**Background**
A toy company wants a battery-driven walking robot figure for children of three and up. It is an armoured space robot with antennas, one open hand and one toy cannon that fires nothing. It walks and talks by itself, and the child poses its head and arms. The maker moulds plastics and assembles by hand. Moulds with side-moving cores cost it extra, and its benches can't adjust mechanisms.

**Goals**
- Walk 1 m over a table or hard floor in 30 s or less on fresh cells.
- Light up in the face and the chest, and play speech and sounds.
- Head turns at least 40° each way. Arms rise forward at least 100° from hanging and stay where they are put.
- The open hand takes accessories of up to 20 g with a 10 mm handle.
- At least 3 hours of play from one set of cells.

**Constraints**
- 100,000 a year.
- Height 340 to 430 mm. Width at most 250 mm with the arms hanging, to suit the shelf box.
- At most 800 g with cells.
- Supply: AA cells, 4.5 V. The battery compartment opens only with a tool, and its fastener stays with the door. A cell put in backwards must do no harm.
- Must not tip over on a 10° slope, facing up or down, with the arms down or forward.
- A child will hold the legs while it walks, and will force them: 70 N at an ankle, from in front or behind, must break nothing.
- Toy safety to EN 71-1: anything that a child can grip withstands a 90 N pull, and the 8.6 mm finger probe must not reach moving parts.
- Indoor use, with drops and sticky hands.
- Factory cost at most 9 euros, without cells and box.

## Design

**Walking without balancing**

A figure this tall that lifts its feet must first bring its weight over one of them. With the ankles 87 mm apart, that is a sideways shift of at least 20 mm to either side, and it needs either a rocking gait or more motors. I keep both feet on the floor instead and let them shuffle. Each foot has two rollers that turn forward only. The foot that is pushed back locks and drives the body; the other rolls on.

One crankshaft moves both legs. A motor for each leg would add a second motor and gear train, and the two would have to keep step. The cost limit rules that out. The cranks have 4 mm of throw, sit half a turn apart and work 35 mm above the hip axis. The ankles lie 145 mm below it, so each foot travels 2 × 4 × 145/35 = 33 mm, and a turn of the crank gains up to 66 mm. The knees are styling only.

If the sole were fixed to the leg, it would tilt 6.6° each way, and over the 83 mm between the rollers one end would rise 9.5 mm. So a second link, parallel to the leg's lever and 16 mm behind it, keeps the sole level.

**Room between the hips**

A 130 motor is cheap and strong enough. With its shaft and tags it is 37 mm long, and the gearbox has 27 mm inside between the legs, so the motor stands upright. A 10-tooth pinion turns a 30-tooth crown wheel, and stages of 10:36, 10:36 and 10:42 follow: 163:1.

I allow 3 N at the pushing foot. In the middle of a push the crank pin stands 39 mm above the hip, so the foot moves 4 × 145/39 = 14.9 mm per radian of crank. That takes 0.045 N m; 5 N takes 0.075. The motor runs 12,500 rpm at 6 V, so about 9,400 at 4.5 V, or 57 rpm at the crank. I estimate its stall there at 0.22 N m. At 0.08 N m it makes 57 × (1 − 0.08/0.22) = 36 rpm.

Gears, levers and links are moulded acetal, which runs on steel pins with little grease. The cranks are nylon, pressed on milled flats that set them half a turn apart without adjustment. The crankshaft is cold headed, because its collar and thicker seat come almost free that way at this volume.

**When a child holds the legs**

The last gear drives the shaft through six sloping teeth, pressed shut by a spring with about 19 N. I expect it to slip at 0.09 to 0.12 N m, above the walking load and below the stall. At the pushing foot that is 6 to 8 N.

At the end of a stroke a forced leg can't turn the crank back. There the lever's top meets a shelf in the torso after 0.4 mm. With 70 N at the ankle the shelf takes 70 × 145/43 = 236 N; without it, the crank pin would take 70 × 145/35 = 290 N. The lever has an I-section, 18 mm wide and 11 mm deep at the hip. Just below the hip it sees about 57 MPa on its own, against some 65 MPa at yield; the leg shells, screwed to it at three ears, take a share. The hip rods are 5 mm steel.

Shelves inside the belt close the gap above each thigh to about 3 mm in front of its middle and 2 mm behind it.

**Shells that open front to back**

Helmet, torso, arms and legs are each two ABS shells of 1.5 mm wall, a front and a back one. Left and right halves would put a seam down the face and chest. Each shell then comes off a plain core, but for a 3 mm side hole in each front leg shell, and the shells' screws go in from behind. All 36 tapping screws are one size, 2.6 × 8, so a bench needs one bit. Green pieces are moulded in colour, which saves painting; hand and muzzle are trapped at the wrist, the others bonded on. The visor and the chest lens are tinted polycarbonate; the antennas are soft TPE, since they stand highest and point at faces.

The arms turn on hubs whose axes slope 16° down and outward. Each hub has 38 teeth under a springy acetal frame, so it clicks every 9.5°. I estimate a click at 0.15 N m. The arm needs 0.05 kg × 9.81 × 0.06 m = 0.03 N m, and 20 g in the hand adds 0.025. There is no end stop to break: forced further, the arm clicks on round. The same frame, from the same mould, rubs on the neck and holds the head, and a lug stops the head at 45° each way.

Besides the front leg shells, the sole, the lever and the shoulder hub need side cores. Sole and lever carry cross bores, and the hub is hollow with teeth round it. Lever, link, crank and hub each serve both sides.

**Current, leads and closing it up**

Three AA cells lie in a well in the back. The door has two hooks and a captive screw in a brass insert. Ribs beside each plus contact let only a cell's pip through, so a reversed cell stands 0.4 mm clear. Behind that come a polarity guard, a 0.75 A resettable fuse and one slide switch.

The board stands beside the gearbox, where a hand reaches its five plugs. No plug fits a socket that would harm it. The speaker's leads and one of the battery's are held in forks on the back shell, away from the cranks; the head lamp's pair goes up the hollow neck. The limbs have no wires.

Gearbox, cranks and legs are built as one unit. The back shell gets its battery contacts from outside, then lies in a nest and takes speaker, board, walking unit, head and arms in turn. The front shell closes it, the nest is turned over, and seven screws go in. For service the same seven screws open the torso.

**Against the brief**

The model doesn't yet have the change that this list asks for before release: it still has the rollers 83 mm apart.

- Height: met, 385 mm over the antennas.
- Width: met, 223 mm over the discs on the hanging forearms.
- Mass: met. My first estimate was 605 g; the pieces as drawn come to about 690 g.
- Speed: to be tested. The rollers' 14 teeth can waste 2.7 mm per push, which leaves 61 mm a turn. At 36 rpm that is 37 mm/s, or 27 s for a metre, without the pauses for speech. Only 3 s are left for those, so the voice chip lets it walk for 30 s, or 1.1 m, before it pauses.
- Play time: to be tested. At 0.49 A, the highest draw in walking, alkaline cells give about 1.5 Ah, which lasts 3.1 hours.
- Lights and sound: provided; loudness to be tested.
- Head and arms: met on travel, 45° and 120°. The click torque is to be tested.
- Accessory: missed for a smooth handle. A lip on the fingertips narrows the hand's mouth to 8.5 mm; without it the mouth would be 11 mm, and a round 10 mm handle could roll out. The handle goes in lengthwise. With the arm raised, a smooth handle can slide out the same way, so it needs a collar. Can the buyer's accessories have the collar?
- Slope: missed by this sum when it faces down with both arms forward, else to be tested. With the centre of mass at half height, 10° moves it 34 mm, and half the roller base is 41.5 mm. Raising both arms uses about 9 mm, so the balance fore and aft matters: with the mass over the middle of the base, 34 + 9 = 43 mm is too much. Facing up takes 34 mm the other way, so the two need 77 of the 83 mm between the rollers, and the cells in the back draw the mass rearward. Before release the rollers must stand further apart, in a longer foot with new moulds; how far at each end has to be worked out from the weighed centre of mass.
- Held legs: the slip torque is to be tested. It depends on grease; run dry, I expect 0.18 N m, still below the stall on fresh cells. Under about 3.7 V (4.5 × 0.18/0.22) the motor would stall instead, so the test must also show that the grease lasts.
- 70 N at the ankle: to be tested, as the lever's margin is thin.
- 90 N pull: to be tested. I estimate 140 N for the ears, which have a 16 mm flange inside the helmet.
- Finger probe: to be tested, above all at the corners of the thigh openings.
- Cells: met for tool, captive screw and reversed cell.
- Drops and sticky hands: to be tested.
- Cost: not costed, so the 9 euros aren't shown; pieces, bought parts and assembly have to be priced before release. One motor, shared mouldings, one screw size and unpainted colour serve it.

Three weak spots remain. The rollers are free forward, so the toy can roll down a slope that it faces. That stays open: either the rollers get some drag, or the buyer agrees to the rolling, which I have yet to ask. The soles clear the floor by 2.5 mm, so deep carpet stops it; the brief asks for a table or hard floor. A hard sideways push on a foot loads the lever's thin lower end, and that needs its own test. The 90 N pull can come from the side too, so the stress there has to be worked out first, and the lever thickened if it is too high.

design.py (build123d, millimetres) builds the pieces and their assembly, and ends with product, the parts list, where each made piece names the folder of its shop programs. Its other words: bodies: what moves as one, the first standing still; joins: how the copies of a body hold; joints: a tree, each at 0 in the pose drawn; stops: copies that meet at the end of a range; loops: pins that close a linkage; couples: gears, screws, belts and cables; followers: pushed along until they touch; rolls: how it runs on the floor; cables: drawn only; order: each copy with the way it comes from, and how far; show: about six seconds of the product at work; along: threaded on before the wire is fixed; bends: pressed aside as the other moves; yearly: how many are made in a year; spec: the ratings, loads, sizes and flows of such a product; drives: what moves each axis. Part 1 of 4:

FILE: design.py
"""Walking toy robot figure: one motor shuffles both legs on one-way rollers; head and arms are set by hand."""

import math
from bisect import bisect
from collections import namedtuple
from functools import cache, partial
from itertools import accumulate

from build123d import *

# The robot faces -y and its own left is +x. Shells are drawn standing, for the left side, with their heights from the floor.

# Outlines are points (u, v) or (u, v, corner radius).
ARC = "arc"  # in place of a corner radius: an arc runs through this point, from the one before to the next

# Mouldings
WALL, RIB = 1.5, 1.4
SHELL_DRAFT, END_DRAFT, RIB_DRAFT = 2, 1, 0.6
PARTING = -1.2  # the mould's parting runs this deep inside a shell's wall
LIP_IN, LIP_HIGH, LIP_PLAY = 0.8, 1, 0.1  # a lip on each front shell, so far inside its skin, laps into the back shell; its stretches are boxes (x from, to, z from, to)
LINE_WIDTH, LINE_DEPTH = 0.8, 0.4  # panel lines
GLUE_GAP, PEG_D, PEG_HOLE = 0.05, 2.4, 2.5
RUN, PRESS = 0.2, 0.02  # play of a pin in a moulded bore; interference of a knurled one, whose teeth stand a further 0.15 proud

# Tapping screws 2.6 x 8 and their bosses
SCREW_D, SCREW_LENGTH, SCREW_HEAD, SCREW_HEAD_HIGH = 2.6, 8, 4.9, 2.1
PILOT_D, PILOT_DEPTH, CLEAR_D = 2.05, 7.6, 2.9
BOSS_D, WELL_D, TUBE_D, WELL_FLOOR, SPIGOT = 5.4, 5.6, 8.2, 1.8, 1

HEAD_TURN, LEFT_RAISE, RIGHT_RAISE = 8, 82, 60
NECK_SWING = 45

# Head. Rows are (z, half width, front, back).
HELMET = [(305.2, 21.3, 20.5, 20.5), (310, 23.2, 24, 23), (320, 26.8, 27.5, 27), (332, 28.5, 29, 29), (345, 28.8, 29, 30), (356, 27.5, 26.5, 28),
          (366, 22, 21, 22), (373, 13.5, 14, 14), (378, 3, 4, 4)]
HELMET_FULLNESS = 2.2
VISOR = [(0, 340), (12.5, 347.5), (21.5, 349.5), (23.8, 344, 5), (22.2, 331, 20), (11, 320.5, 25), (0, 316.8, 14)]
VISOR_RIM = [(23.4, 349.6), (25.6, 344, 6), (23.6, 330.4, 21), (11.6, 319.5, 26), (0, 315.6, 15)]
VISOR_FLANGE = [(0, 352), (20, 352, 1), (24.6, 344, 5), (22.8, 330, 20), (11.5, 319, 25), (0, 315.3, 15)]
VISOR_SINK, VISOR_THICK, VISOR_END = 0.3, 2.8, -12.5
CHEEK_VENT = [(24, 329), (25.2, 326), (20.3, 311.2, 1), (13.6, 309.6, 1), (13.6, 313), (18, 321)]
CHEEK_SLOTS = [[(14.8, 311), (19.4, 312.2), (20.1, 314.6), (15, 313.2)], [(15.7, 314.4), (20.5, 315.7), (21.4, 318.6), (17.3, 317.3)],
               [(18, 318.6), (21.8, 319.8), (22.7, 322.7), (19.7, 321.6)], [(20.6, 322.9), (23.1, 323.8), (23.9, 326.2), (23.2, 326.5)]]
TEMPLE_LINE, JAW_HIGH = [(22, 355.8), (30, 355.6)], 0.7
JAW_PLATE = [(-0.8, 315.6), (6, 316), (8.6, 327.5), (6, 333), (-0.8, 333.2)]  # (from the seam, z), under the ear
CHIN_LINE = [(10.6, 317), (9.2, 310.7), (0, 308)]
NAPE_LINE = [(17, 322), (20, 345, 20), (14, 366)]
HORN = [(12.6, 349.5), (22, 351.2), (23.3, 359, 12), (21.6, 369, 8), (15.8, 376.5), (13.2, 372)]
HORN_HIGH, HORN_END = 3.4, -5
BROW_WING = [(0, -30.8, 339), (13.6, -28.4, 347.8), (16.4, -26.4, 355), (14.5, -25.4, 361.3), (0, -30.2, 356.3), (4, -30, 356.5), (5.3, -32.4, 347), (11.5, -30.2, 353.5), (0, -32.2, 348)]
BROW_KEEL = [(0, -30.9, 339.6), (4.4, -31.4, 346), (3.4, -29.6, 356), (0, -33.2, 348.5)]
CREST_PEGS = [(-17.5, 356), (17.5, 356)]
EAR_Z, EAR_SEAT, EAR_R, EAR_KEY = 342, 29.6, 12, 4.5
EAR_FLANGE_R, EAR_FLANGE_THICK = 8, 2  # wide and thick, so that the soft ear can't be pulled out through its hole
ANTENNA_TOP, ANTENNA_THICK, ANTENNA_LEAN = 385, 4.4, 1.5
NECK_R, NECK_END, NECK_FLANGE_R, NECK_FLANGE = 16.7, 292.6, 19, (299.5, 301.2)
NECK_LUG_R, NECK_LUG_HALF = 21.5, 10
HEAD_SCREWS = [(0, -11, 361), (0, -12, 310.4)]  # where the boss meets the screw's tube
HEAD_LAMP = (0, 9, 331)
HELMET_LIPS = [(4, 32, 356, 380), (18, 32, 309, 328)]

# Torso
CHEST = [(203, 34.7, 32, 29), (214, 35, 32.5, 29), (224, 38, 36, 30), (236, 43, 40.5, 32), (250, 47.5, 43.5, 33), (266, 48.5, 44, 34),
         (280, 47, 42, 33), (291, 44, 36.5, 30), (299, 37, 28.5, 26), (303.5, 27, 22.5, 22.5)]
CHEST_FULLNESS, BELT_FULLNESS, PELVIS_FULLNESS = 2.7, 2.8, 5
BELT = [(166, 48.5, 42.3, 36.3), (199, 43.6, 39.5, 34), (201, 39.6, 36, 31.8), (205, 39, 35.5, 31.3), (207.5, 33.2, 30.5, 27.5)]
BELT_HEM = [(0, 172), (15, 176), (38, 185), (40.5, 179.5), (55, 179.5), (55, 215)]
BELT_OPENING = [*BELT_HEM[:2], (17.7, 177.05), (17.7, 167), (57, 167), (57, 217)]  # the room inside is open below, where the legs go in
PELVIS = [(143, 15.5, 20, 17), (149, 17, 26, 22), (164, 18.7, 32, 27), (184, 19.5, 36, 30)]
COLLAR_R, COLLAR_TOP = 22, 304.8
YOKE = [(288, 43, 30, 27), (297, 42.5, 27, 26.5), (303, 39, 19, 23), (306.5, 34.5, 11, 18), (308.5, 28, 4, 10)]
NECK_WAY = [(0, 302.9), (22.6, 302.9), (27, 311), (0, 311)]
CODPIECE = [(0, 180), (14, 180), (13.5, 168), (10.5, 144.5), (0, 144.5)]
BREASTPLATE = [(0, 272), (9, 272), (14.6, 284.3), (32, 295.5), (36, 287), (36, 278.5), (31, 278.5), (31, 275), (23.5, 275), (23.5, 254), (41.5, 251.5),
               (38, 243, 8), (30, 235, 15), (19, 231.5), (13, 221), (7, 213), (0, 213)]
LENS_FRAME = [(0, 235), (9.6, 235), (10.8, 247.5), (18.5, 259, 14), (18, 272, 14), (13, 278), (13.8, 283.5), (8.2, 281), (7, 270), (0, 270)]
FRAME_POCKET = [(0, 239), (6, 239), (6.8, 247.5), (9, 255), (0, 255)]
PEC_BRACKET = [(22.5, 274.4), (30.5, 274.4), (30.5, 271), (27, 271), (27, 257.5), (42.3, 254.6), (41, 251), (22.5, 254.6)]
RIB_LUG = [(19.5, 242, 1), (22.5, 245.3, 1), (26.5, 244.5, 1), (32.5, 238, 1), (31.5, 234, 1), (27.5, 231.6, 1), (19.8, 239, 1)]
COLLAR_RIB = [(10, 292, 1), (12.5, 289.5, 1), (29, 298.5, 1), (26.5, 301, 1)]
YOKE_RIB = [(25, 297), (29, 297), (31.5, 312), (27.6, 312)]  # the collar rib runs on over the shoulder
HEM_BEVEL = [(13.6, 175.6), (37.6, 184.8)]
CHEST_LINES = [[(19.7, 230), (23.5, 220, 20), (24.5, 208.5)], [(40, 257), (41.5, 268, 30), (37.5, 283)]]
BELLY_LINE, BREASTBONE_LINE = [(6.3, 233.5), (4.5, 220)], [(0, 281), (0, 302)]
BELT_LINES = [[(22.5, 198.4), (22.5, 194), (30.3, 187), (30.3, 183.4)], [(18, 201.4), (18, 203.6), (28, 203.6), (28, 201.4)]]
FLANK_BUTTON, BUTTON_R = (39.3, 0, 227.5), 7.3
LENS_Z, LENS_R, LENS_SEAT, BEZEL_R, BEZEL_FRONT = 265.5, 11, -41.5, 14.5, -46.5
BUCKLE_MOUNT = [(0, 203), (11, 203, 3), (10, 191, 12), (0, 183, 7)]
BUCKLE = [(0, 200.3), (8.2, 200.3, 2), (7.2, 192, 10), (0, 186, 5)]
BUCKLE_FACE, BUCKLE_PEGS = -43, [(-3.5, 196), (3.5, 196)]
TORSO_SCREWS = [(s * x, y, z) for x, y, z in ((45, -9, 299), (33, -17, 235), (36, -14.5, 195)) for s in (1, -1)] + [(0, -19, 164.5)]
CRADLE_Z = 254  # ribs round the gearbox
HIP_GUARD_X, HIP_GUARD_Z, HIP_GUARD_Y = (17.7, 50), 186, (-24, 21.5)  # shelves inside the belt, with their edges before and behind the thigh
CHEST_LIP, BELT_LIP, PELVIS_LIP, ARMOUR_LIP = (30, 52, 209, 258), (38, 50, 181, 197), (6, 22, 141, 175), (40, 85, 302, 320)

# Back: battery well for three AA cells (IEC LR6, 14.5 x 50.5 at most), board and speaker
PACK_HALF, PACK_BOTTOM, PACK_TOP, PACK_FACE = 27.5, 203, 296.5, 36.5
DOOR_HALF, DOOR_BOTTOM, DOOR_TOP, DOOR_THICK, DOOR_SCREW_Z, DOOR_HOOKS = 24.5, 227.9, 294.5, 1.5, 290.3, (-13, 13)
WELL_HALF, WELL_BOTTOM, WELL_TOP, WELL_Y = 22.8, 230.4, 286, 18
CELL_D, CELL_LENGTH, CELL_PITCH, CELL_LIFT = 14.3, 50.3, 15, 1.6
CELL_Y, CELL_Z = WELL_Y + CELL_LIFT + CELL_D / 2, (WELL_BOTTOM + WELL_TOP) / 2
STRIP, STRIP_BEND, LEAF_WIDE, LEAF_LONG, LEAF_LEAN, LEAF_TIP, LEAF_FLARE, LEAF_FREE = 0.25, 1.2, 6, 9.6, 8, 2.4, 35, 4.5
CELLS = [(-CELL_PITCH, 1), (0, -1), (CELL_PITCH, 1)]  # x, and the end of the well at which plus lies
PIP_D, PIP_HIGH, GUARD_HALF = 5.1, 1.2, 3.3  # only the pip passes between the guards to its leaf: a reversed cell stands 0.4 clear of it
FOOT_LONG, FOOT_INNER, TAG_WIDE, TAG_LONG, STUD_D, STUD_AT, STUD_HEAD = 10, 3.5, 2.4, 5, 2, 5.5, (3, 0.6)
DOOR_SCREW_D, DOOR_SCREW_LONG, DOOR_SEAT, KEEPER = 2.5, 6, 0.7, (5, 0.5)  # ISO 7045 M2.5 and its retaining washer
INSERT_HOLE, INSERT_KNURL, INSERT_LONG = 3.5, 4, 4  # heat-set insert M2.5 x 4: its knurls melt into the hole, at whose size it is drawn
BOARD_LONG, BOARD_HIGH, BOARD_THICK, BOARD_AT = 46, 22, 1.6, (29.7, 11, 267)  # upright beside the gearbox, where a hand reaches the plugs when all else is in
BOARD_HOLES, BOARD_HOLE_D = [(-19.5, -5.5), (19.5, -5.5)], 2.9
SOCKETS, SOCKET_Y = [("Lamp", -18.5), ("Motor", -10.5), ("Battery", 0), ("Lamp", 9.5), ("Speaker", 17)], 6  # the head's lamp is the first; no plug fits a socket that would harm it
Connector = namedtuple("Connector", "socket plug amps grams poles pitch hole pin long wide off high mated")  # off: the housing's middle from the row of pins
JST = {"Lamp": Connector("B2B-ZR", "ZHR-2", 1, 0.06, 2, 1.5, 0.73, 0.5, 4.5, 3.5, 0.45, 4.5, 5.6),
       "Speaker": Connector("B2B-PH-K", "PHR-2", 2, 0.12, 2, 2, 0.75, 0.5, 5.9, 4.5, 0.55, 6, 8),
       "Motor": Connector("B2B-XH-A", "XHP-2", 3, 0.24, 2, 2.5, 1, 0.64, 7.4, 5.75, 0.53, 7, 9.8),
       "Battery": Connector("B3B-XH-A", "XHP-3", 3, 0.3, 3, 2.5, 0.95, 0.64, 9.9, 5.75, 0.53, 7, 9.8)}
SWITCH_AT, SWITCH_PIN_HOLE, SWITCH_RECESS, RECESS_Y = (0, -5.5), 1.6, (30.8, 60, 258, 276), 22.3
LEAD_FORKS, FORK_GAP = [(7, 234), (-8, 251)], 1.4
SPEAKER_Y, SPEAKER_Z, CLAMP_Y, CLAMP_EARS = 28.5, 192, 23.6, 19.5

# Shoulders: the arm's axis slopes down and out through the middle of the armour
SHOULDER, SHOULDER_TILT = (60, 0, 286), 16
ARMOUR_FACE, ARMOUR_ROUND = 12.6, 6.5
ARMOUR_R, ARMOUR_TILT, ARMOUR_EDGE, INNER_RING_X, INNER_RING_R = 30.5, 24.5, 52, 56.5, 27.5
ARMOUR_SLOT = [(60.6, 298.5), (56.4, 283.5, 1.4), (59.4, 282.7, 1.4), (63.6, 297.7)]
CAP = [(-0.2, -1.6), (0.05, -2, ARC), (0.5, -1.75), (0.7, 0, ARC), (0.5, 1.75), (0.05, 2, ARC), (-0.2, 1.6), (-0.17, 0, ARC)]  # as slopes from the upright
CAP_THICK, CAP_PEGS = 1.5, [(4, 24.5), (4, 17)]
HUB_R, HUB_FACE, HUB_END, HUB_FLANGE_R, HUB_FLANGE, HUB_FACE_WALL = 17, 14.3, -7.8, 20, (0.8, 2.7), 2.6  # along the axis
HUB_TEETH, HUB_ROOT_R, HUB_PHASE, HUB_JOURNAL_R, TENON, TENON_END = 38, 16.55, 6.2, 16.4, 7.5, 17.6
BEARING_WALLS = ((3, 4.6), (-7.5, -5.9))
DETENT_HALF, DETENT_BAR, DETENT_GAP, DETENT_LEAF, DETENT_WIDE, DETENT_AT = 20, 2.2, 17.15, 1.5, 6, -2.5
NOSE_R, NOSE_HALF = 16.3, 1.9  # a click takes 0.15 N m, the arm's weight gives 0.03

# Arms, drawn hanging. Rows are (z, half width, front, back, centre x).
UPPER_ARM = [(243, 14, 13.5, 14, 84), (252, 14.4, 13.6, 15, 83.4), (262, 16.5, 11, 19.5, 80), (273, 19.5, 7.6, 23, 73), (283, 19, 9.4, 17.5, 68),
             (290, 15, 7.5, 11, 65.5), (295, 8, 4, 5, 64.5)]
ARM_END, ARM_END_WALL, ARM_FLANGE_R = 14.6, 2.7, 19  # along the shoulder's axis
FOREARM_X, ELBOW_BACK, ELBOW_Z = 84, 14, (251, 274)
TRIM_OUT, HAND_TURN = 4, 12  # bar, panel and hand face a little outward
BARREL_R, BARREL_Z, BARREL_TOP, WRIST_Z, WRIST_R, WRIST_FLANGE_R = 25.3, 213, 240, 175, 18.2, 19.3
WRIST_FLANGE = (176.9, 178.6)
ARM_DISC_R, ARM_PANEL = 8.6, [(0, 236), (14, 236, 8), (17, 213, 50), (15, 190, 7), (0, 190)]
ARM_LINE = [(83, 272), (88.5, 263, 30), (90, 254)]
ARM_LIPS = [(55, 113, 186, 202), (55, 113, 224, 238)]
ARM_SCREWS = [(82, 6, 268), (FOREARM_X, 3, 231), (FOREARM_X, 4, 192)]
BAR = [(0, 238), (4.6, 238, 1), (4.6, 231), (7.5, 231, 1), (7.5, 196), (5, 188, 1), (0, 188)]
BAR_HIGH, BAR_PEGS = 3.5, (222, 203)
MUZZLE_FACE, BARRELS, BARREL_CIRCLE, BARREL_D, BARREL_BORE, BARREL_LONG, BARREL_CLOCK = 164.5, 5, 19.6, 7.2, 4.4, 5.5, 20  # the barrels end blind and fire nothing
HAND = [(-14, 174), (-15.5, 165, 8), (-12, 152, 10), (-4.5, 142.5, 8), (7, 138.5, 10), (14.5, 139.5, 1.5), (14.5, 146.5, 1.5), (8, 147, 5), (2.5, 153, 6),
        (2.5, 160, 5), (8, 164, 5), (12, 165, 2), (12, 174)]  # (toward the thigh, z)
LONG_FINGERS = [(-9, 158), (-13.3, 151.5, 6), (-5, 141.4, 8), (7, 137.4, 10), (18.5, 139, 2), (19, 149, 1.5), (15, 149, 1.5), (12, 146, 1), (7, 146, 5), (0, 151)]  # a lip at the tips keeps a 10 mm handle in
THUMB = [(6, 173), (6, 165.5), (13, 163.5, 2), (15, 157.5, 1.5), (21, 157.5, 2), (23, 162, 3), (18.5, 171, 4), (11.5, 173)]
HAND_HALF, FINGER, THUMB_FRONT, THUMB_BACK = 14, 7, 12, 2.5
KNUCKLES, FINGER_LINES = [(-7.5, 160, 4), (-3.5, 148.5, 2.2)], [[(-11.5, 154.5), (-1, 156)], [(1, 142), (3.5, 148.5)], [(8.5, 140.3), (8.5, 145.8)]]
HAND_PEGS = [(-3, 167)]

# Legs
LEG_Y, HIP_Z, KNEE_Z, ANKLE_Z, ANKLE_X = -6, 184, 103, 39, 43.5
LEG = [(29, 18.5, 17, 25, 43.5), (46, 21, 19.5, 25, 43.5), (60, 24, 21.5, 25.5, 43), (75, 25.5, 22.5, 26, 42.5), (90, 23.5, 22, 25, 41), (100, 20.5, 20.5, 23, 39.5),
       (114, 20, 22.5, 22.5, 38.5), (135, 20.6, 24.5, 23, 36.8), (155, 19.3, 24, 24.5, 34), (172, 14.6, 20.3, 25, 30.4), (186, 11.6, 15, 25.5, 29.3)]
LEG_FULLNESS, LEG_SKEW, THIGH_FLAT, THIGH_LEDGE, THIGH_NOTCH = 2.5, 4, 20.3, 142, 177
THIGH_NOTCH_DEEP = (2.7, 3.7)  # in the front shell, and in the back one, which passes the rear link's hub
KNEE_X, KNEE_HALF, KNEE_R, ANKLE_HALF, ANKLE_R = 39.3, 23.3, 11.4, 25.8, 14
KNEE_PLATE = [(29.5, 123.5, 1), (53.5, 126, 1), (57.5, 112), (57, 101, 3), (42, 96, 25), (26, 98.5, 8), (21.5, 102, 2), (22.5, 107)]
THIGH_PLATE = [(38, 172), (46.5, 169.5), (55, 155, 40), (61, 135), (57.5, 129), (38, 129)]
KNEE_HIGH, THIGH_DISC = 3, (55.5, 147.5)
SHIN_LINES = [[(25, 90), (34, 69, 3), (57, 70.5, 3), (61, 90)], [(43, 95.5), (44.2, 77, 1.9), (48.4, 77, 1.9), (47.4, 95.5)]]
SEAM_TAB, TAB_HIGH = (10, 30, 57, 69), 1.2  # on the shin's inner side the front shell's whole wall laps into the back one
LEG_LIPS = [(10, 30, 71, 90), (55, 75, 54, 90), (10, 75, 116, 128)]
TONGUE_NOTCH, DRAIN_AT, DRAIN_D = (40, 60.2, 53.5), (-13, 115), 3
LEVER_X, LEVER_THICK, LEVER_CRANK, LEVER_TOP = 26.8, 4.4, (176, 50), 229.5
LOW_HALF, HIP_HALF, LEVER_HALF, LEVER_FLANGE = 4.2, 9.2, 7, 1.6  # the lever's half width at ankle, hip and top
LEVER_DEPTH = [(ANKLE_Z, 0, 0), (LEVER_CRANK[1], 0, 0), (LEVER_CRANK[0], 2, 4.6), (186, 2, 4.6), (193, 1.4, 1.8), (209, 0.4, 0.6), (212, 0, 0), (LEVER_TOP, 0, 0)]
LEVER_POCKET = (60, 209.8)
LEVER_STOP, STOP_GAP = (226.4, 228.2), 0.4  # ribs that back the lever's top when a leg is forced
HIP_HUB, ANKLE_HUB, LINK_BEHIND, LINK_HALF, LINK_THICK, EAR_OUT, LEG_SCREW_Z = (22.2, 34.2), 11.4, 16, 2.5, 4, 11.5, (158, 132, 68)
EAR_SLOTS = (0, 0.4, 0.8)  # the top ear locates the shells, the others take up their different shrinkage
ROD_D, ROD_LONG, ANKLE_PIN_D, AXLE_D, PIN_HEAD = 5, 73, 3, 2, 0.8
CLIP_GROOVE, CLIP_D, CLIP_THICK, CLIP_AT = 4, 9, 0.7, HIP_HUB[1] + RUN  # DIN 6799

# Feet, toed out about the ankle. Rows are (z, half width, front, back) from the ball of the foot.
FOOT_X, TOE_OUT, BALL_Y = 45.6, 15, -27
SOLE = (2.5, 4)  # play and spring of hip and ankle tilt the sole 2.3 degrees, which lowers its edge 1.3
FOOT = [(SOLE[1], 26.8, 34, 75.5), (9, 26.5, 33, 75.2), (17, 25.9, 29.3, 73.5), (25, 24.5, 21.5, 68.5), (31, 21, 12.5, 60), (34.5, 14, 4.5, 48)]
FOOT_FULLNESS, HEEL_SKEW = (2.3, 2.55), 11.5
BUMPER = [(SOLE[1], 29.2, 30, 45), (9, 29, 29.4, 44.8), (14, 28.5, 27, 44.5), (19, 27.5, 22, 44)]
INSTEP = [(20, 22.9, 20.4, 11), (31, 22.6, 19.4, 10.6), (36, 19.5, 16, 9), (40, 13, 13, 8), (42, 5, 10, 6)]
INSTEP_Y, BUMPER_END, HEEL_PLATE = -14, -13, (20, 22)
TONGUE, TONGUE_HALF = [(-36, 15), (-34.5, 39, 10), (-24, 50.3, 12), (-15.5, 50.3, 1.8), (-15, 15)], 7.6
TOE_PLATE, TOE_THICK = [(0, -41), (8.2, -41, 0.8), (11.6, -45, 0.8), (7.3, -56.6, 0.8), (0, -56.1, 20)], 1.4
TOE_PEGS, TOE_LINE = [(-4.5, -46.5), (4.5, -46.5)], [(12.5, -43.5), (22.5, -38.5)]
DECK_Z, POCKET = 22.5, (19.8, -21.5, 27.3)
CHEEK_IN, CHEEK_OUT, TYRE_D, TYRE_WIDE, ROLLER_D, ROLLER_WIDE = 6, 8, 12, 6.4, 9, 11.4
ROLLERS, PAWL_AT, TYRE_STRETCH = [(47.5, 36), (55, -47)], (-9.5, 3.5), 0.025
TYRE_ROOM = 0.8  # between the rear tyre and the heel
RATCHET_TEETH, RATCHET_R, RATCHET_ROOT, RATCHET_WIDE, RATCHET_PHASE, PAWL_TIP = 14, 5, 4.2, 3.2, 86, 82
PAWL_BACK, PAWL_LIFT, PAWL_STOP = (0, 7.35), 10, 1.2  # the top of the hook, from the axle; a rib stops it, long before the pawl could fall over
RATCHET_END = ROLLER_WIDE / 2 - 0.7  # set back, so that the gates' scars on ratchet and pawl clear the sole's cheek
FOOT_SCREWS = [(28.5, -12, 12), (58.5, -12, 12), (37, -38, 21)]

# Drive: a 10:30 crown stage, then 10:36, 10:36 and 10:42, 163:1 in all
MODULE, PINION, CROWN, WHEEL, OUTPUT, SHIFT, SPREAD, BACKLASH = 0.5, 10, 30, 36, 42, 0.3, 0.04, 0.06
THROW, CRANK_Z, CRANK_PIN_D, CRANK_R, CRANK_X, CRANK_FACE = 4, HIP_Z + 35, 5.4, 7, 16.3, 23.5
SHAFT_D, SHAFT_LONG, SEAT_D, FLAT_DEEP, FLAT_FROM, FLAT_PRESS = 4, 44.4, 4.8, 0.7, 16.1, 0.08
CRANK_AT = (LEG_Y, CRANK_Z)
TRAIN_ANGLES = (146, 37, 84)  # from each shaft to the next one up the train
FACE, PINION_LONG, SLEEVE, SLEEVE_D, GEAR_PIN_D, GEAR_PIN_LONG = 3, 5.3, 4.5, 4, 2, 30
SECOND_X, THIRD_X, OUTPUT_X, CROWN_X = -8.3, -4, 0.8, (-9, -4.7, -3.3, 5)  # the crown gear: pinion, disc, teeth, end of hub
END_FLOAT, CROWN_FLOAT = 0.2, 0.03  # the crown's teeth push it onto its thrust boss, so that is where it meshes
DOGS, DOG_HIGH, DOG_TOP, DOG_FLANK, CLUTCH_R, CLUTCH_LONG = 6, 0.6, 0.8, 60, 6.5, 5.2
COLLAR_D, COLLAR_X, SPRING_D, SPRING_WIRE, SPRING_COILS, SPRING_FREE = 7.4, (-12.4, -11.2), 6.6, 0.8, 5, 16.5
GEARBOX = [(-13, 157, 3), (13, 157, 3), (17, 179, 8), (17, 190, 5), (7.5, 203, 5), (7.5, 286, 3), (-28.5, 286, 3), (-28.5, 217, 8), (-13, 193, 8)]
GEARBOX_HALF, GEARBOX_WALL, GEARBOX_SCREWS = 15, 1.3, [(SPIGOT, -23.3, 280.8), (SPIGOT, -23.3, 248), (SPIGOT, -1, 198)]
LUG_X, LUG_Y, LUG_Z, LUG_HALF = 19, (5.2, 7.2), 207, 3.5  # forks by which the gearbox is screwed into the back shell
LAMP_NOTCH = (1.5, 258)  # half width and height above the floor of the way out for the chest lamp's leads
MOTOR_ABOVE, PINION_PRESS = 14.4, 0.04  # from the crown gear's pin to the can; the fit that the motor's maker asks for
LED_D, LED_FLANGE = 5, 5.8

# Bought units, from their data sheets: 130 motor, 28 mm loudspeaker and slide switch
DC_MOTOR_D = 20.1  # can diameter
DC_MOTOR_FLATS = [15.1]  # thickness over the can's flats; none if it is round
DC_MOTOR_BODY = 25  # length of the can and its end cap
DC_MOTOR_CAP = 5  # length of the end cap
DC_MOTOR_TABS = 3  # length of the terminals behind it
DC_MOTOR_TAB_AT = 6.6  # the terminals' distance from the axis
DC_MOTOR_SHAFT = 2  # shaft diameter, round
DC_MOTOR_SHAFT_L = 9  # shaft's end from the front
DC_MOTOR_BOSS = 6.1  # boss round the shaft, diameter
DC_MOTOR_BOSS_H = 1.6  # boss height
DC_MOTOR_SCREWS = []  # threads in the front from the middle, along x; none if it is clamped
DC_MOTOR_THREAD = 0  # their thread
DC_MOTOR_VENTS = []  # cooling windows in the can, height; none if closed
SPEAKER_D = 28  # outside diameter
SPEAKER_H = 5  # depth over all
SPEAKER_RIM = 2  # width of the gasket on the rim
SPEAKER_RIM_H = 0.6  # gasket thickness
SPEAKER_TRAY = 2.6  # basket depth, rim to floor
SPEAKER_FLOOR = 22  # diameter of the basket's floor
SPEAKER_CUP = 13.5  # magnet cup diameter
SPEAKER_VENT = 2.2  # vents in the floor
SLIDE_SWITCH_L = 12.7  # body length along the travel
SLIDE_SWITCH_W = 6.9  # body width
SLIDE_SWITCH_H = 8  # body height, along the lever
SLIDE_SWITCH_TURN = 0  # 0: lever up from the board, 90: lever level with the board
SLIDE_SWITCH_MID = 4.0  # height of the body's middle above the board
SLIDE_SWITCH_LEVER = 4  # how far the lever stands out
SLIDE_SWITCH_LEVER_X = 4  # lever size along the travel
SLIDE_SWITCH_LEVER_Y = 3  # lever size across
SLIDE_SWITCH_TRAVEL = 4  # travel from one position to the next
SLIDE_SWITCH_WAYS = 2  # positions
SLIDE_SWITCH_PINS = [[-4.7, 0], [0, 0], [4.7, 0]]  # pins' places on the board, x and y
SLIDE_SWITCH_PEGS = []  # x of the frame's solder legs, if it has them
SLIDE_SWITCH_PIN = 1.2  # pin width


# ---------------------------------------------------------------- shaping tools
FRONT, BACK = -1, 1  # the two sides of a shell's seam, along y


def polar(radius, angle, centre=(0, 0)):
    return centre[0] + radius * math.cos(math.radians(angle)), centre[1] + radius * math.sin(math.radians(angle))


def flipped(points):
    return [(-p[0], *p[1:]) for p in points]


def symmetric(points):
    """A whole outline from its half at +x."""
    whole = points + flipped([p for p in points[::-1] if p[0]])
    return [p for k, p in enumerate(whole) if p[0] or p[1] != whole[k - 1][1]]


def across(points):
    """A whole path from its half at +x."""
    return points + flipped([p for p in points[::-1] if p[0]])


def moved_by(points, du, dv=0):
    return [(p[0] + du, p[1] + dv, *p[2:]) for p in points]


def box_outline(u0, u1, v0, v1, radius=0):
    return [(u0, v0, radius), (u1, v0, radius), (u1, v1, radius), (u0, v1, radius)]


def shifted(points, by, closed=True):
    """A line of points (u, v, corner radius) moved to its right."""
    flat, out = [Vector(*p[:2]) for p in points], []
    for k, p in enumerate(flat):
        a, b = (p - flat[k - 1]).normalized(), (flat[(k + 1) % len(flat)] - p).normalized()
        a, b = (b if not closed and k == 0 else a), (a if not closed and k == len(flat) - 1 else b)
        spot = p + Vector(a.Y + b.Y, -a.X - b.X) * (by / (1 + a.dot(b)))
        radius = points[k][2] if len(points[k]) > 2 else 0
        out.append((spot.X, spot.Y, radius if radius in (0, ARC) else max(radius + by * math.copysign(1, a.cross(b).Z), 0.2)))
    return out


def grown(points, by):
    area = sum(a[0] * b[1] - a[1] * b[0] for a, b in zip(points, points[1:] + points[:1]))
    return shifted(points if area > 0 else points[::-1], by)


def outline(points, plane=Plane.XY):
    """A closed wire through points (u, v, corner radius)."""
    flat, runs = [plane.from_local_coords((p[0], p[1], 0)) for p in points], []
    for k, p in enumerate(flat):
        before, after, radius = flat[k - 1], flat[(k + 1) % len(flat)], (*points[k], 0)[2]
        if radius in (0, ARC):
            runs.append((before, p, after) if radius else (p,))
            continue
        half = math.radians((before - p).get_angle(after - p)) / 2
        run = min(radius / math.tan(half), 0.48 * (before - p).length, 0.48 * (after - p).length)
        a, b = (before - p).normalized(), (after - p).normalized()
        runs.append((p + a * run, p + (a + b).normalized() * (run * (1 - math.sin(half)) / math.cos(half)), p + b * run))
    edges = []
    for run, following in zip(runs, runs[1:] + runs[:1]):
        if len(run) == 3:
            edges.append(Edge.make_three_point_arc(*run))
        if (following[0] - run[-1]).length > 1e-6:
            edges.append(Edge.make_line(run[-1], following[0]))
    return Wire(edges)


def sheet(axis, at):
    """The plane square to an axis; its u, v are y, z for "x", x, z for "y" and x, y for "z"."""
    return {"x": Plane.YZ.offset(at), "y": Plane.XZ.offset(-at), "z": Plane.XY.offset(at)}[axis]


def prism(points, axis, start, end, draft=0.0, true_at=None):
    """An outline drawn out along an axis. It narrows from start to end by the draft, and has its given size at true_at."""
    true_at, slope = start if true_at is None else true_at, math.copysign(math.tan(math.radians(draft)), (end - start) * draft)
    wires = [outline(grown(points, (true_at - at) * slope), sheet(axis, at)) for at in (start, end)]
    if not draft:
        return Solid.extrude(Face(wires[0]), sheet(axis, end).origin - sheet(axis, start).origin)
    return Solid.make_loft(wires, ruled=True)


def spindle(points, half, draft=RIB_DRAFT):
    """An outline in x and z, drawn out to both sides of y = 0 with draft."""
    lean = -half * math.tan(math.radians(draft))
    return Solid.make_loft([outline(grown(points, by), sheet("y", y)) for y, by in ((-half, lean), (0, 0), (half, lean))], ruled=True)


def rib(x0, x1, z0, z1, side, tip=0.0):
    """A rib that stands on a shell's wall and reaches to y = tip."""
    return prism(box_outline(min(x0, x1), max(x0, x1), z0, z1), "y", side * 50, tip, RIB_DRAFT, tip)


def ball(centre, radius, side=BACK):
    return Solid.make_sphere(radius, Plane(centre, x_dir=(0, -side, 0), z_dir=(1, 0, 0)))


def sector(radius, start, end, at, height):
    """A slice of a disc about z, between two angles."""
    return turned([(0, at), (radius, at), (radius, at + height), (0, at + height)], seam=(*polar(1, start), 0), angle=end - start)


def fused(shapes):
    return shapes[0].fuse(*shapes[1:]) if len(shapes) > 1 else shapes[0]


def paired(shapes):
    """Shapes of the left side with those of the right."""
    return [*shapes, *(shape.mirror(Plane.YZ) for shape in shapes)]


def turned(profile, origin=(0, 0, 0), axis=(0, 0, 1), seam=None, angle=360):
    """A profile of (radius, height, corner radius) revolved about an axis."""
    axis = Vector(axis).normalized()
    seam = Vector(seam) if seam else Plane(origin, z_dir=axis).x_dir
    return Solid.revolve(Face(outline(profile, Plane(origin, x_dir=seam, z_dir=seam.cross(axis)))), angle, Axis(origin, axis))


def rod(d, start, end, d_end=None):
    start, end = Vector(start), Vector(end)
    plane, length = Plane(start, z_dir=end - start), (end - start).length
    return Solid.make_cone(d / 2, d_end / 2, length, plane) if d_end and d_end != d else Solid.make_cylinder(d / 2, length, plane)


def post(d, tip, root, draft=RIB_DRAFT):
    """A round boss or core pin, d at its tip, that widens to its root."""
    return rod(d, tip, root, d + 2 * (Vector(root) - Vector(tip)).length * math.tan(math.radians(draft)))


def beyond(side, y=0.0):
    """All that lies on one side of a seam."""
    return Solid.make_box(400, 200, 600, Plane((-200, y - 200 * (side < 0), -100)))


def smooth(rows, count):
    """Rows at even steps, on curves that pass through the given ones without overshoot."""
    steps = [math.hypot(b[0] - a[0], max(abs(v - u) for u, v in zip(a[1:], b[1:]))) for a, b in zip(rows, rows[1:])]
    rates = [[(v - u) / h for u, v in zip(a, b)] for a, b, h in zip(rows, rows[1:], steps)]
    slopes = [rates[0], *([2 * p * q / (p + q) if p * q > 0 else 0 for p, q in zip(a, b)] for a, b in zip(rates, rates[1:])), rates[-1]]
    out = []
    for i in range(count):
        s, k = i * sum(steps) / (count - 1), 0
        while k < len(steps) - 1 and s > steps[k]:
            s, k = s - steps[k], k + 1
        t, h = s / steps[k], steps[k]
        out.append([(1 + 2 * t) * (1 - t) ** 2 * a + t * (1 - t) ** 2 * h * p + t * t * (3 - 2 * t) * b + t * t * (t - 1) * h * q
                    for a, b, p, q in zip(rows[k], rows[k + 1], slopes[k], slopes[k + 1])])
    return out


def offset_rows(rows, by):
    """Rows (z, half width, front, back, centre) of the surface that lies so far outside."""
    out = []
    for k, row in enumerate(rows):
        a, b = rows[max(k - 1, 0)], rows[min(k + 1, len(rows) - 1)]
        slopes = [(b[i] - a[i]) / (b[0] - a[0]) for i in (1, 2, 3)]
        mean = sum(slopes) / 3
        rise = -by * mean / math.hypot(1, mean)
        out.append((row[0] + rise, *(r + by * math.hypot(1, s) + s * rise for r, s in zip(row[1:4], slopes)), row[4]))
    return out


def arch(x, y, z, half, depth, fullness, lean=0.0, skew=0.0, tilt=0.0):
    """Half a section, from x + half round to x - half. Fullness 2 is an ellipse; its flanks lean in for draft, and its crown lies skew to the side."""
    lean = min(lean * abs(depth), 0.5 * half)
    turns = [k * math.pi / 200 for k in range(201)]
    rises = [math.sin(t) ** (2 / fullness) if 0 < k < 200 else 0 for k, t in enumerate(turns)]
    fine = [Vector(x + (half - lean * r) * math.copysign(abs(math.cos(t)) ** (2 / fullness), math.cos(t)) + skew * r ** 4, y + depth * r, z + tilt * abs(depth) * r) for t, r in zip(turns, rises)]
    run = [0, *accumulate((b - a).length for a, b in zip(fine, fine[1:]))]
    spots = [(bisect(run, s := run[-1] * k / 12) - 1, s) for k in range(1, 12)]
    points = [fine[0], *(fine[i] + (fine[i + 1] - fine[i]) * ((s - run[i]) / (run[i + 1] - run[i])) for i, s in spots), fine[-1]]
    ways = [Vector(-lean, way * depth, way * tilt * abs(depth)).normalized() * (run[-1] / 12) for way in (1, -1)]
    return Edge.make_spline(points, ways, parameters=list(range(13)), scale=False)


@cache
def half_body(rows, side, by=0.0, fullness=2.5, y=0.0, skew=0.0, ends=(0, 0), count=16):
    """One side of a sculpted body, lofted through rows (z, half width, front, back, centre x) and grown by so much. It reaches a little past its seam.
    y: the seam, or the seam as a function of z. ends: how far its bottom and top are moved out. With count=0 the rows are joined by straight flanks."""
    rows, seam, arches = [(*r, 0)[:5] for r in rows], y if callable(y) else lambda z: y, []
    past = (1.6 if callable(y) else 1) - 0.2 * by
    flank = shifted([(r[1], r[0]) for r in rows], by, False)
    laid = offset_rows(smooth(rows, count), by) if count else [(z, *(v + half - r[1] for v in r[1:4]), r[4]) for r, (half, z, _) in zip(rows, flank)]
    for k, near, move in ((0, 1, -ends[0]), (-1, -2, ends[1])):
        if move:
            share = (rows[k][0] + move - laid[k][0]) / (laid[near][0] - laid[k][0])
            laid[k] = [u + (v - u) * share for u, v in zip(laid[k], laid[near])]
    for z, half, front, back, x in laid:
        tilt = math.tan(math.radians(END_DRAFT)) * (1 - 2 * (z - laid[0][0]) / (laid[-1][0] - laid[0][0]))
        depth = side * ((back if side > 0 else front) + past)
        arches.append(arch(x, seam(z) - side * past, z, half, depth, fullness, math.tan(math.radians(SHELL_DRAFT)), skew, tilt))
    chords = [Edge.make_line(edge @ 1, edge @ 0) for edge in arches]
    if callable(y):
        return Solid.make_loft([Wire(pair) for pair in zip(arches, chords)])
    skin = Shell.make_loft([Wire([edge]) for edge in arches], ruled=not count)
    rims = [edge for edge in skin.edges() if abs((edge @ 0.5).Y - y + side * past) < 0.01]
    return Solid(Shell([*skin.faces(), *(Face(Wire([arches[k], chords[k]])) for k in (0, -1)), Face(Wire([*rims, chords[0], chords[-1]]))])).fix()


def dome(rows, by=0.0, fullness=(2.5, 2.5), y=0.0, count=20, sink=0.0, skew=0.0):
    """A body that is moulded upward, lofted through rows (z, half width, front, back); its foot reaches sink lower, and its back lies skew to the side."""
    laid = offset_rows(smooth([(*r, 0) for r in rows], count), by)
    laid[0] = (rows[0][0] - sink, *laid[0][1:])
    return Solid.make_loft([Wire([arch(0, y, z, half, -front, fullness[0]), arch(0, y, z, half, back, fullness[1], skew=skew)]) for z, half, front, back, _ in laid])


def lines(paths, axis, start, end, width=LINE_WIDTH):
    """Thin walls along open paths, to cut panel lines with."""
    return [prism(shifted(p, width / 2, False) + shifted(p, -width / 2, False)[::-1], axis, start, end) for p in paths]


def both(outlines):
    return [side for points in outlines for side in (points, flipped(points))]


def seam_strips(skin, outer, inner, stretches, y, start, end, wider=0.0):
    """What lies between two offsets of a skin on its seam, drawn out along y. skin: the body, as a function of its offset."""
    plane = Face.make_rect(800, 800, sheet("y", y))
    band = (skin(outer) & plane) - (skin(inner) & plane)
    faces = [face for box in stretches for face in (band & Face(outline(grown(box_outline(*box), wider), sheet("y", y)))).faces()]
    return [Solid.extrude(Pos(0, start) * face, (0, end - start, 0)) for face in faces]


def laps(skin, side, stretches, y=0.0):
    """The lips of a front shell, or the rebates that take them in a back shell. skin: the body, as a function of side and offset."""
    if side == FRONT:
        return seam_strips(partial(skin, side), -LIP_IN, 0.05 - WALL, stretches, y, -0.3, LIP_HIGH)
    return seam_strips(partial(skin, side), LIP_PLAY - LIP_IN, -WALL - 0.2, stretches, y, -0.3, LIP_HIGH + LIP_PLAY, 3 * LIP_PLAY)


LAP = {FRONT: Mode.ADD, BACK: Mode.SUBTRACT}


def screw_tube(at, way=(0, 1, 0), reach=62, nose=False):
    """The tube in which a screw's head sits, and its hollow. Its socket takes the tip of the other half's boss; a nose enters a lever's ear instead."""
    wider = reach * math.tan(math.radians(RIB_DRAFT))
    tip = [(0, 0), (BOSS_D / 2, 0), (BOSS_D / 2, SPIGOT), (TUBE_D / 2, SPIGOT)] if nose else [(0, -SPIGOT), (TUBE_D / 2, -SPIGOT)]
    socket = [(0, -2), (CLEAR_D / 2, -2)] if nose else [(0, -2), (WELL_D / 2, -2), (WELL_D / 2, 0), (CLEAR_D / 2, 0)]
    floor = WELL_FLOOR + 0.4 * nose
    return (turned([*tip, (TUBE_D / 2 + wider, reach), (0, reach)], at, way),
            turned([*socket, (CLEAR_D / 2, floor), (WELL_D / 2, floor), (WELL_D / 2 + wider, reach + 2), (0, reach + 2)], at, way))


def screw_boss(at, way=(0, 1, 0), reach=30, shoulder=False, tall=False):
    """The boss that a screw cuts its thread in, and its pilot hole. One with a shoulder, for a lever's ear, is stouter; that and a tall one are cored deeper."""
    wider, root, deep = reach * math.tan(math.radians(RIB_DRAFT)), BOSS_D / 2 + 0.5 * shoulder, PILOT_DEPTH + 11 * (shoulder or tall)
    step = [(BOSS_D / 2, -SPIGOT), (root, -SPIGOT)] * shoulder
    return (turned([(0, 0), (BOSS_D / 2 - 0.3, 0), (BOSS_D / 2, -0.4), *step, (root + wider, -reach), (0, -reach)], at, way),
            turned([(0, 0.5), (PILOT_D / 2 + 0.5, 0.5), (PILOT_D / 2, -0.4), (PILOT_D / 2 - deep / 105, -deep), (0, -deep)], at, way))


def screw_mounts(places, side, **kind):
    """Bosses in a front half or tubes in a back half: all their solids, and all their hollows."""
    return zip(*((screw_boss if side == FRONT else screw_tube)(at, **kind) for at in places))


def disc(centre, way, radius, high, by=0.0, sunk=0.25, dome=0.0, side=BACK):
    """A bevelled styling disc with a sunk middle; its face lies so high above centre. Shrunk by so much, it is the room inside."""
    r, face = radius + by, high + by
    rim = [(0, by), (r, by), (r - 0.1, face - 0.3 * radius), (r - 0.22 * radius, face - 0.14)]
    middle = [(0.58 * r, face), (0.52 * r, face - sunk)] + ([(0.3 * r, face - sunk + 0.67 * dome, ARC)] if dome else []) + [(0, face - sunk + (dome or 0.2))]
    return turned(rim + ([(0, face + 0.15)] if by else middle), centre, way, None if abs(Vector(way).Y) else (0, -side, 0))


# ---------------------------------------------------------------- head
def helmet_skin(side, by):
    return half_body(tuple(HELMET), side, by, HELMET_FULLNESS, ends=(min(by, 0), 0))


@cache
def helmet_body(side, by):
    """Helmet, ear seats and neck spigot."""
    seat = turned([(0, 18), (EAR_R + 0.6 + by, 18), (EAR_R + by, EAR_SEAT - 0.5 + by), (0, EAR_SEAT + by)], (0, 0, EAR_Z), (1, 0, 0), (0, -side, 0))
    neck = turned([(0, NECK_END - 3.6 + by), (NECK_R + by, NECK_END + 0.4 + by), (NECK_R + by, HELMET[1][0] - 1), (0, HELMET[1][0] - 1)], seam=(0, -side, 0))
    return fused([helmet_skin(side, by), *paired([seat]), neck])


def ear_key(by=0.0):
    """The square stem that keeps an antenna upright."""
    half = EAR_KEY + by
    return [(half, EAR_Z), (0, EAR_Z + half), (-half, EAR_Z), (0, EAR_Z - half)]


def ear_notches():
    return paired([prism(ear_key(0.1), "x", EAR_SEAT - 4, EAR_SEAT + 2)])


@cache
def helmet_core(side):
    return helmet_body(side, PARTING) + beyond(-side, 0.5 * side)


@cache
def helmet_laps(side):
    return paired(laps(helmet_skin, side, HELMET_LIPS))


def neck_lug_sweep(swing):
    return sector(NECK_LUG_R + 0.2 * bool(swing), -NECK_LUG_HALF - swing, NECK_LUG_HALF + swing, NECK_FLANGE[0] - 0.2 * bool(swing),
                  NECK_FLANGE[1] - NECK_FLANGE[0] + 0.4 * bool(swing))


def helmet_half(side, reliefs, inside=()):
    low, high = NECK_FLANGE
    bosses, holes = screw_mounts(HEAD_SCREWS, side)
    with BuildPart() as half:
        add(helmet_body(side, 0))
        add(turned([(15, low), (NECK_R, low), (NECK_FLANGE_R, low + 0.15), (NECK_FLANGE_R, high - 0.15), (NECK_R, high), (15, high)], seam=(0, -side, 0)))
        add(neck_lug_sweep(0))
        add(helmet_skin(side, 0.5) & prism(box_outline(-2.6, 2.6, 357.4, 385), "y", -2 * side, 40 * side, RIB_DRAFT, 0))  # ridge over the crown
        add(helmet_skin(side, JAW_HIGH) & prism([(side * y, z) for y, z in JAW_PLATE], "x", -40, 40))
        for relief in reliefs:
            add(relief)
        add(helmet_body(side, -WALL), mode=Mode.SUBTRACT)
        add(beyond(side), mode=Mode.INTERSECT)
        add(fused([*bosses, *inside]) & helmet_core(side))
        add([*holes, *ear_notches()], mode=Mode.SUBTRACT)
        add(helmet_laps(side), mode=LAP[side])
    return half.part

@cache
def make_helmet_front():
    frames = [prism(vent, "y", -3, -35, RIB_DRAFT, -16) for vent in both([CHEEK_VENT])]
    rim = lines([across(VISOR_RIM)], "y", -3, -35, 2.6)
    with BuildPart() as helmet:
        add(helmet_half(FRONT, [helmet_skin(FRONT, 1) & fused(frames + rim)]))
        slots = [prism(slot, "y", -8, -35, -END_DRAFT, -20) for slot in both(CHEEK_SLOTS)] + lines([across(CHIN_LINE), *both([TEMPLE_LINE])], "y", -3, -35)
        add(Compound(slots) - helmet_skin(FRONT, -LINE_DEPTH), mode=Mode.SUBTRACT)
        add(prism(symmetric(VISOR), "y", -3, -35, -RIB_DRAFT, -20), mode=Mode.SUBTRACT)
        add([rod(PEG_HOLE, (x, -10, z), (x, -35, z)) for x, z in CREST_PEGS], mode=Mode.SUBTRACT)
    return helmet.part


@cache
def make_helmet_back():
    x, y, z = HEAD_LAMP
    with BuildPart() as helmet:
        add(helmet_half(BACK, [], [post(8.6, (x, y - 1.6, z), (x, 40, z))]))
        # the lamp's flange is glued into a post, whose slit lets the wires out below
        add(turned([(0, -3), (LED_FLANGE / 2 + GLUE_GAP, -3), (LED_FLANGE / 2 + GLUE_GAP, 0), (2.4, 0), (2.2, 17), (0, 17)], HEAD_LAMP, (0, 1, 0)), mode=Mode.SUBTRACT)
        add(prism(box_outline(x - 1.6, x + 1.6, z - 6, z), "y", y - 3, y + 16, RIB_DRAFT, y + 16), mode=Mode.SUBTRACT)
        add(Compound(lines(both([NAPE_LINE]), "y", 3, 35)) - helmet_skin(BACK, -LINE_DEPTH), mode=Mode.SUBTRACT)
    return helmet.part


@cache
def make_visor():
    pane = prism(grown(symmetric(VISOR), -0.15), "y", -3, -35, -RIB_DRAFT, -20)
    flange = prism(symmetric(VISOR_FLANGE), "y", -3, -35, RIB_DRAFT, -20)
    with BuildPart() as visor:
        add(helmet_skin(FRONT, -VISOR_SINK) & pane)
        add(helmet_skin(FRONT, -WALL - GLUE_GAP) & flange)
        add([helmet_skin(FRONT, -VISOR_SINK - VISOR_THICK), beyond(BACK, VISOR_END)], mode=Mode.SUBTRACT)
    return visor.part


def facets(points, root, spread=0.5):
    """A faceted block: its front points, carried back to y = root with draft."""
    middle = sum((Vector(p) for p in points), Vector()) / len(points)
    feet = [Vector(x, root, z) + Vector(x - middle.X, 0, z - middle.Z).normalized() * spread for x, _, z in points]
    with BuildPart() as block:
        ConvexPolyhedron([*points, *map(tuple, feet)])
    return block.part


@cache
def make_crest():
    horns = [prism(horn, "y", HORN_END, -36, 2, -18) for horn in both([HORN])]
    with BuildPart() as crest:
        add(helmet_skin(FRONT, HORN_HIGH) & Compound(horns))
        add(paired([facets(BROW_WING, -16)]))
        add(facets(across(BROW_KEEL[1:3]) + [BROW_KEEL[0], BROW_KEEL[3]], -17, 0.3))
        add(helmet_skin(FRONT, GLUE_GAP), mode=Mode.SUBTRACT)
        add([rod(PEG_D, (x, -18, z), (x, -23.5, z)) for x, z in CREST_PEGS])
    return crest.part


@cache
def make_ear():
    """The left ear; turned half round it is the right one."""
    seat, axis = EAR_SEAT + 0.05, dict(origin=(0, 0, EAR_Z), axis=(1, 0, 0), seam=(0, 0, -1))
    sections = [(EAR_Z + 7, 0.3, ANTENNA_THICK - 1.4, 4.4), (EAR_Z + 15, -0.4, ANTENNA_THICK - 0.2, 4.2), (ANTENNA_TOP - 2, -ANTENNA_LEAN, ANTENNA_THICK - 0.4, 3.2),
                (ANTENNA_TOP, 0.8 - ANTENNA_LEAN, ANTENNA_THICK - 2.4, 1.5)]
    with BuildPart() as ear:
        add(turned([(0, seat), (EAR_R, seat), (EAR_R - 0.2, seat + 1.6), (EAR_R - 1.8, seat + 3), (8.2, seat + 3.2), (7.8, seat + 4.4), (4.5, seat + 5.5, ARC), (0, seat + 6)], **axis))
        blade = [[(0, 0), (0.2, -half, 0.6), (thick - 0.2, -half, 0.6), (thick, 0), (thick - 0.2, half, 0.6), (0.2, half, 0.6)] for _, _, thick, half in sections]
        add(Solid.make_loft([outline(moved_by(points, seat + out), sheet("z", z)) for points, (z, out, _, _) in zip(blade, sections)], ruled=True))
        add(prism(ear_key(), "x", seat - 2.4, seat + 1))
        rim = seat - 2.35
        add(turned([(0, rim - EAR_FLANGE_THICK - 0.2), (EAR_FLANGE_R, rim - EAR_FLANGE_THICK), (EAR_FLANGE_R, rim), (0, seat - 2)], **axis))  # flange, trapped inside the helmet
    return ear.part


# ---------------------------------------------------------------- torso
SHOULDER_FRAME = Pos(SHOULDER) * Rot(0, SHOULDER_TILT, 0)  # x along the left arm's axis
ALONG_X = Plane(origin=(0, 0, 0), x_dir=(0, 0, -1), z_dir=(1, 0, 0)).location  # z along that axis; angles count from straight down, positive backward


def chest_skin(side, by):
    return half_body(tuple(CHEST), side, by, CHEST_FULLNESS, ends=(0, min(by, 0)))


def belt_skin(side, by):
    return half_body(tuple(BELT), side, by, BELT_FULLNESS, count=0)


def armour(side, by):
    """The left shoulder's armour: a ball with a rounded, slanted outer face, and the ring between it and the chest."""
    seam, r, round_r = (0, -side, 0), ARMOUR_R + by, ARMOUR_ROUND + by
    corner = polar(ARMOUR_R - ARMOUR_ROUND, 10)
    profile = [(0, -r), (*polar(r, -40), ARC), polar(r, 10), (*polar(round_r, 48, corner), ARC), polar(round_r, 85, corner), (0, ARMOUR_FACE + by)]
    axis = Vector(1, 0, 0).rotate(Axis.Y, ARMOUR_TILT)
    edge = turned([(0, -4.5 - by), (26, -1.2 - by), (40, 5 - 1.1 * by), (40, 40), (0, 40)], (ARMOUR_EDGE, 0, SHOULDER[2]), (1, 0, 0), seam)
    ring = ball((INNER_RING_X, 0, SHOULDER[2]), INNER_RING_R + by, side) & turned(box_outline(0, 40, -40, 6), SHOULDER, axis, seam)
    return (turned(profile, SHOULDER, axis, seam) & edge) + ring


def yoke_skin(side, by):
    return half_body(tuple(YOKE), side, by, 3, ends=(0, min(by, 0)), count=8)


def pelvis_skin(side, by):
    return half_body(tuple(PELVIS), side, by, PELVIS_FULLNESS, ends=(min(by, 0), 0), count=8)


@cache
def torso_body(side, by):
    """Chest, yoke, belt, pelvis and shoulder armour, with the buckle's mount in front, and the battery pack and the switch's recess behind."""
    hem = symmetric(BELT_OPENING if by else BELT_HEM)
    belt = belt_skin(side, by) & prism(grown(hem, by), "y", -3 * side, 50 * side, RIB_DRAFT, 0)
    yoke = yoke_skin(side, by) - prism(grown(symmetric(NECK_WAY), -by), "y", -2 * side, 40 * side, -END_DRAFT)
    chest = chest_skin(side, by)
    if side == FRONT:
        pad = prism(grown(symmetric(BUCKLE_MOUNT), by), "y", -29, BUCKLE_FACE - by, 8, BUCKLE_FACE)
    else:
        pad = prism(grown(box_outline(-PACK_HALF, PACK_HALF, PACK_BOTTOM, PACK_TOP, 6), by), "y", 3, PACK_FACE + by, 2, PACK_FACE)
        chest -= prism(grown(box_outline(*SWITCH_RECESS, 4), -by), "y", RECESS_Y + by, PACK_FACE, -8, RECESS_Y)
    return fused([chest, belt, pelvis_skin(side, by), pad, yoke, *paired([armour(side, by)])])


@cache
def torso_core(side):
    return torso_body(side, PARTING) + beyond(-side, 0.5 * side)


@cache
def torso_laps(side):
    skins = ((chest_skin, CHEST_LIP), (belt_skin, BELT_LIP), (pelvis_skin, PELVIS_LIP), (armour, ARMOUR_LIP))
    return paired([strip for skin, stretch in skins for strip in laps(skin, side, [stretch])])


def torso_notches():
    """Openings that lie on the seam: neck and shoulders."""
    hub = SHOULDER_FRAME * rod(2 * HUB_R + 0.5, (BEARING_WALLS[0][0] - 0.6, 0, 0), (22, 0, 0))
    return [rod(2 * NECK_R + 0.5, (0, 0, NECK_FLANGE[0]), (0, 0, COLLAR_TOP + 2)), *paired([hub])]


def shoulder_ribs(side):
    """Bearing walls for the hub, and ribs that key the detent ring."""
    (outer, inner), key = BEARING_WALLS, DETENT_HALF + 0.2
    walls = [rib(*outer, -29, 32, side), rib(*inner, -23, 32, side) - rod(2 * HUB_JOURNAL_R + 0.4, (-9, 0, 0), (-4, 0, 0))]
    keys = [rib(inner[1] - 0.5, 0.2, low, low + RIB, side) for low in (key, -key - RIB)]
    return [SHOULDER_FRAME * fused(walls + keys)]


def lever_stops(side):
    """A shelf round the lever's top. It stays clear while the robot walks, and spares the crank when a leg is forced."""
    swing, arm = math.asin(THROW / (CRANK_Z - HIP_Z)), LEVER_STOP[1] - HIP_Z
    half = HIP_HALF + (LEVER_HALF - HIP_HALF) * arm / (LEVER_TOP - HIP_Z)
    reach, flank = arm * math.tan(swing) + half / math.cos(swing) + STOP_GAP, LEVER_X + LEVER_THICK / 2 + STOP_GAP
    return paired([rib(LEVER_X - 2.2, 45, *LEVER_STOP, side) - prism(box_outline(15, flank, LEVER_STOP[0] - 2, LEVER_STOP[1] + 2), "y", LEG_Y - side * 8, LEG_Y + side * reach, RIB_DRAFT, LEG_Y + side * reach)])


def hip_guards(side):
    """A shelf that closes the gap between the belt and each thigh's top, so that no finger gets to the levers and cranks."""
    return paired([rib(*HIP_GUARD_X, HIP_GUARD_Z, HIP_GUARD_Z + RIB, side, HIP_GUARD_Y[side == BACK])])


def cap_pegs(side, d, inward, outward):
    """Pegs along y, about the middle of the armour, that reach so far from its face."""
    faces = [(x, math.sqrt(ARMOUR_R ** 2 - x ** 2 - z ** 2), z) for x, z in CAP_PEGS]
    return [rod(d, (x, side * (y - inward), z), (x, side * (y + outward), z)) for x, y, z in faces]


def neck_ribs(side):
    """Ledges for the neck's friction ring, and the stop of the head."""
    key, ledge = DETENT_HALF + 0.2, NECK_FLANGE[0] - 0.5 - DETENT_WIDE
    guide = rib(NECK_R + 0.7, key + RIB, ledge - RIB, ledge, side) + rib(key, key + RIB, ledge - RIB, NECK_FLANGE[0] - 1, side)
    x, y = polar(NECK_FLANGE_R + 0.4, NECK_SWING + NECK_LUG_HALF)
    stop = rib(x - 1.2, x + 1.5, NECK_FLANGE[0] + 0.2, COLLAR_TOP - 1, side, side * (y - 1)) - neck_lug_sweep(NECK_SWING)
    return [*paired([guide]), stop - rod(2 * NECK_FLANGE_R + 0.8, (0, 0, NECK_END), (0, 0, NECK_FLANGE[1] + 0.2))]


def gearbox_cradle(side):
    """Ribs that hold the gearbox's corners, and its tail in the pelvis."""
    face = GEARBOX[5][0] if side == BACK else GEARBOX[6][0]
    corner = rib(10, GEARBOX_HALF + 3.2, CRADLE_Z, CRADLE_Z + RIB, side, face - 4 * side) - prism(box_outline(0, GEARBOX_HALF + 0.15, CRADLE_Z - 2, CRADLE_Z + 4), "y", face - 5 * side, face + 0.05 * side)
    if side == BACK:
        corner -= beyond(BACK, WELL_Y - 0.8)
    return paired([corner, rib(9, 9 + RIB, 157.5, 161.5, side, side * 13.9)])


def torso_half(side, reliefs, inside):
    bosses, holes = screw_mounts(TORSO_SCREWS, side)
    collar = [(0, 301), (COLLAR_R + 0.4, 301), (COLLAR_R, COLLAR_TOP - 0.4), (0, COLLAR_TOP + 1)]
    with BuildPart() as half:
        add(torso_body(side, 0))
        add(turned(collar, seam=(0, -side, 0)))
        add(paired([disc(Vector(FLANK_BUTTON) - Vector(1.9, 0, -0.7), (0.94, 0, -0.34), BUTTON_R, 5, sunk=-0.1, dome=0.5, side=side)]))
        add(yoke_skin(side, 1.2) & Compound([prism(points, "y", -2 * side, 26 * side, END_DRAFT, 0) for points in both([YOKE_RIB])]))
        for relief in reliefs:
            add(relief)
        add(torso_body(side, -WALL), mode=Mode.SUBTRACT)
        add(beyond(side), mode=Mode.INTERSECT)
        add(fused([*paired(shoulder_ribs(side)), *neck_ribs(side), *gearbox_cradle(side), *lever_stops(side), *hip_guards(side), *inside]) & torso_body(side, PARTING))
        add(Compound(list(bosses)) & torso_core(side))
        add([*holes, *torso_notches(), *paired([Pos(SHOULDER) * hole for hole in cap_pegs(side, PEG_HOLE, 7, 4)])], mode=Mode.SUBTRACT)
        add(torso_laps(side), mode=LAP[side])
        slot = lines([ARMOUR_SLOT], "y", 20 * side, 40 * side)[0] - ball(SHOULDER, ARMOUR_R - LINE_DEPTH, side)
        add(paired([slot]), mode=Mode.SUBTRACT)
        add(Compound(lines(both(BELT_LINES if side == FRONT else BELT_LINES[:1]), "y", 20 * side, 50 * side)) - belt_skin(side, -LINE_DEPTH), mode=Mode.SUBTRACT)
    return half.part
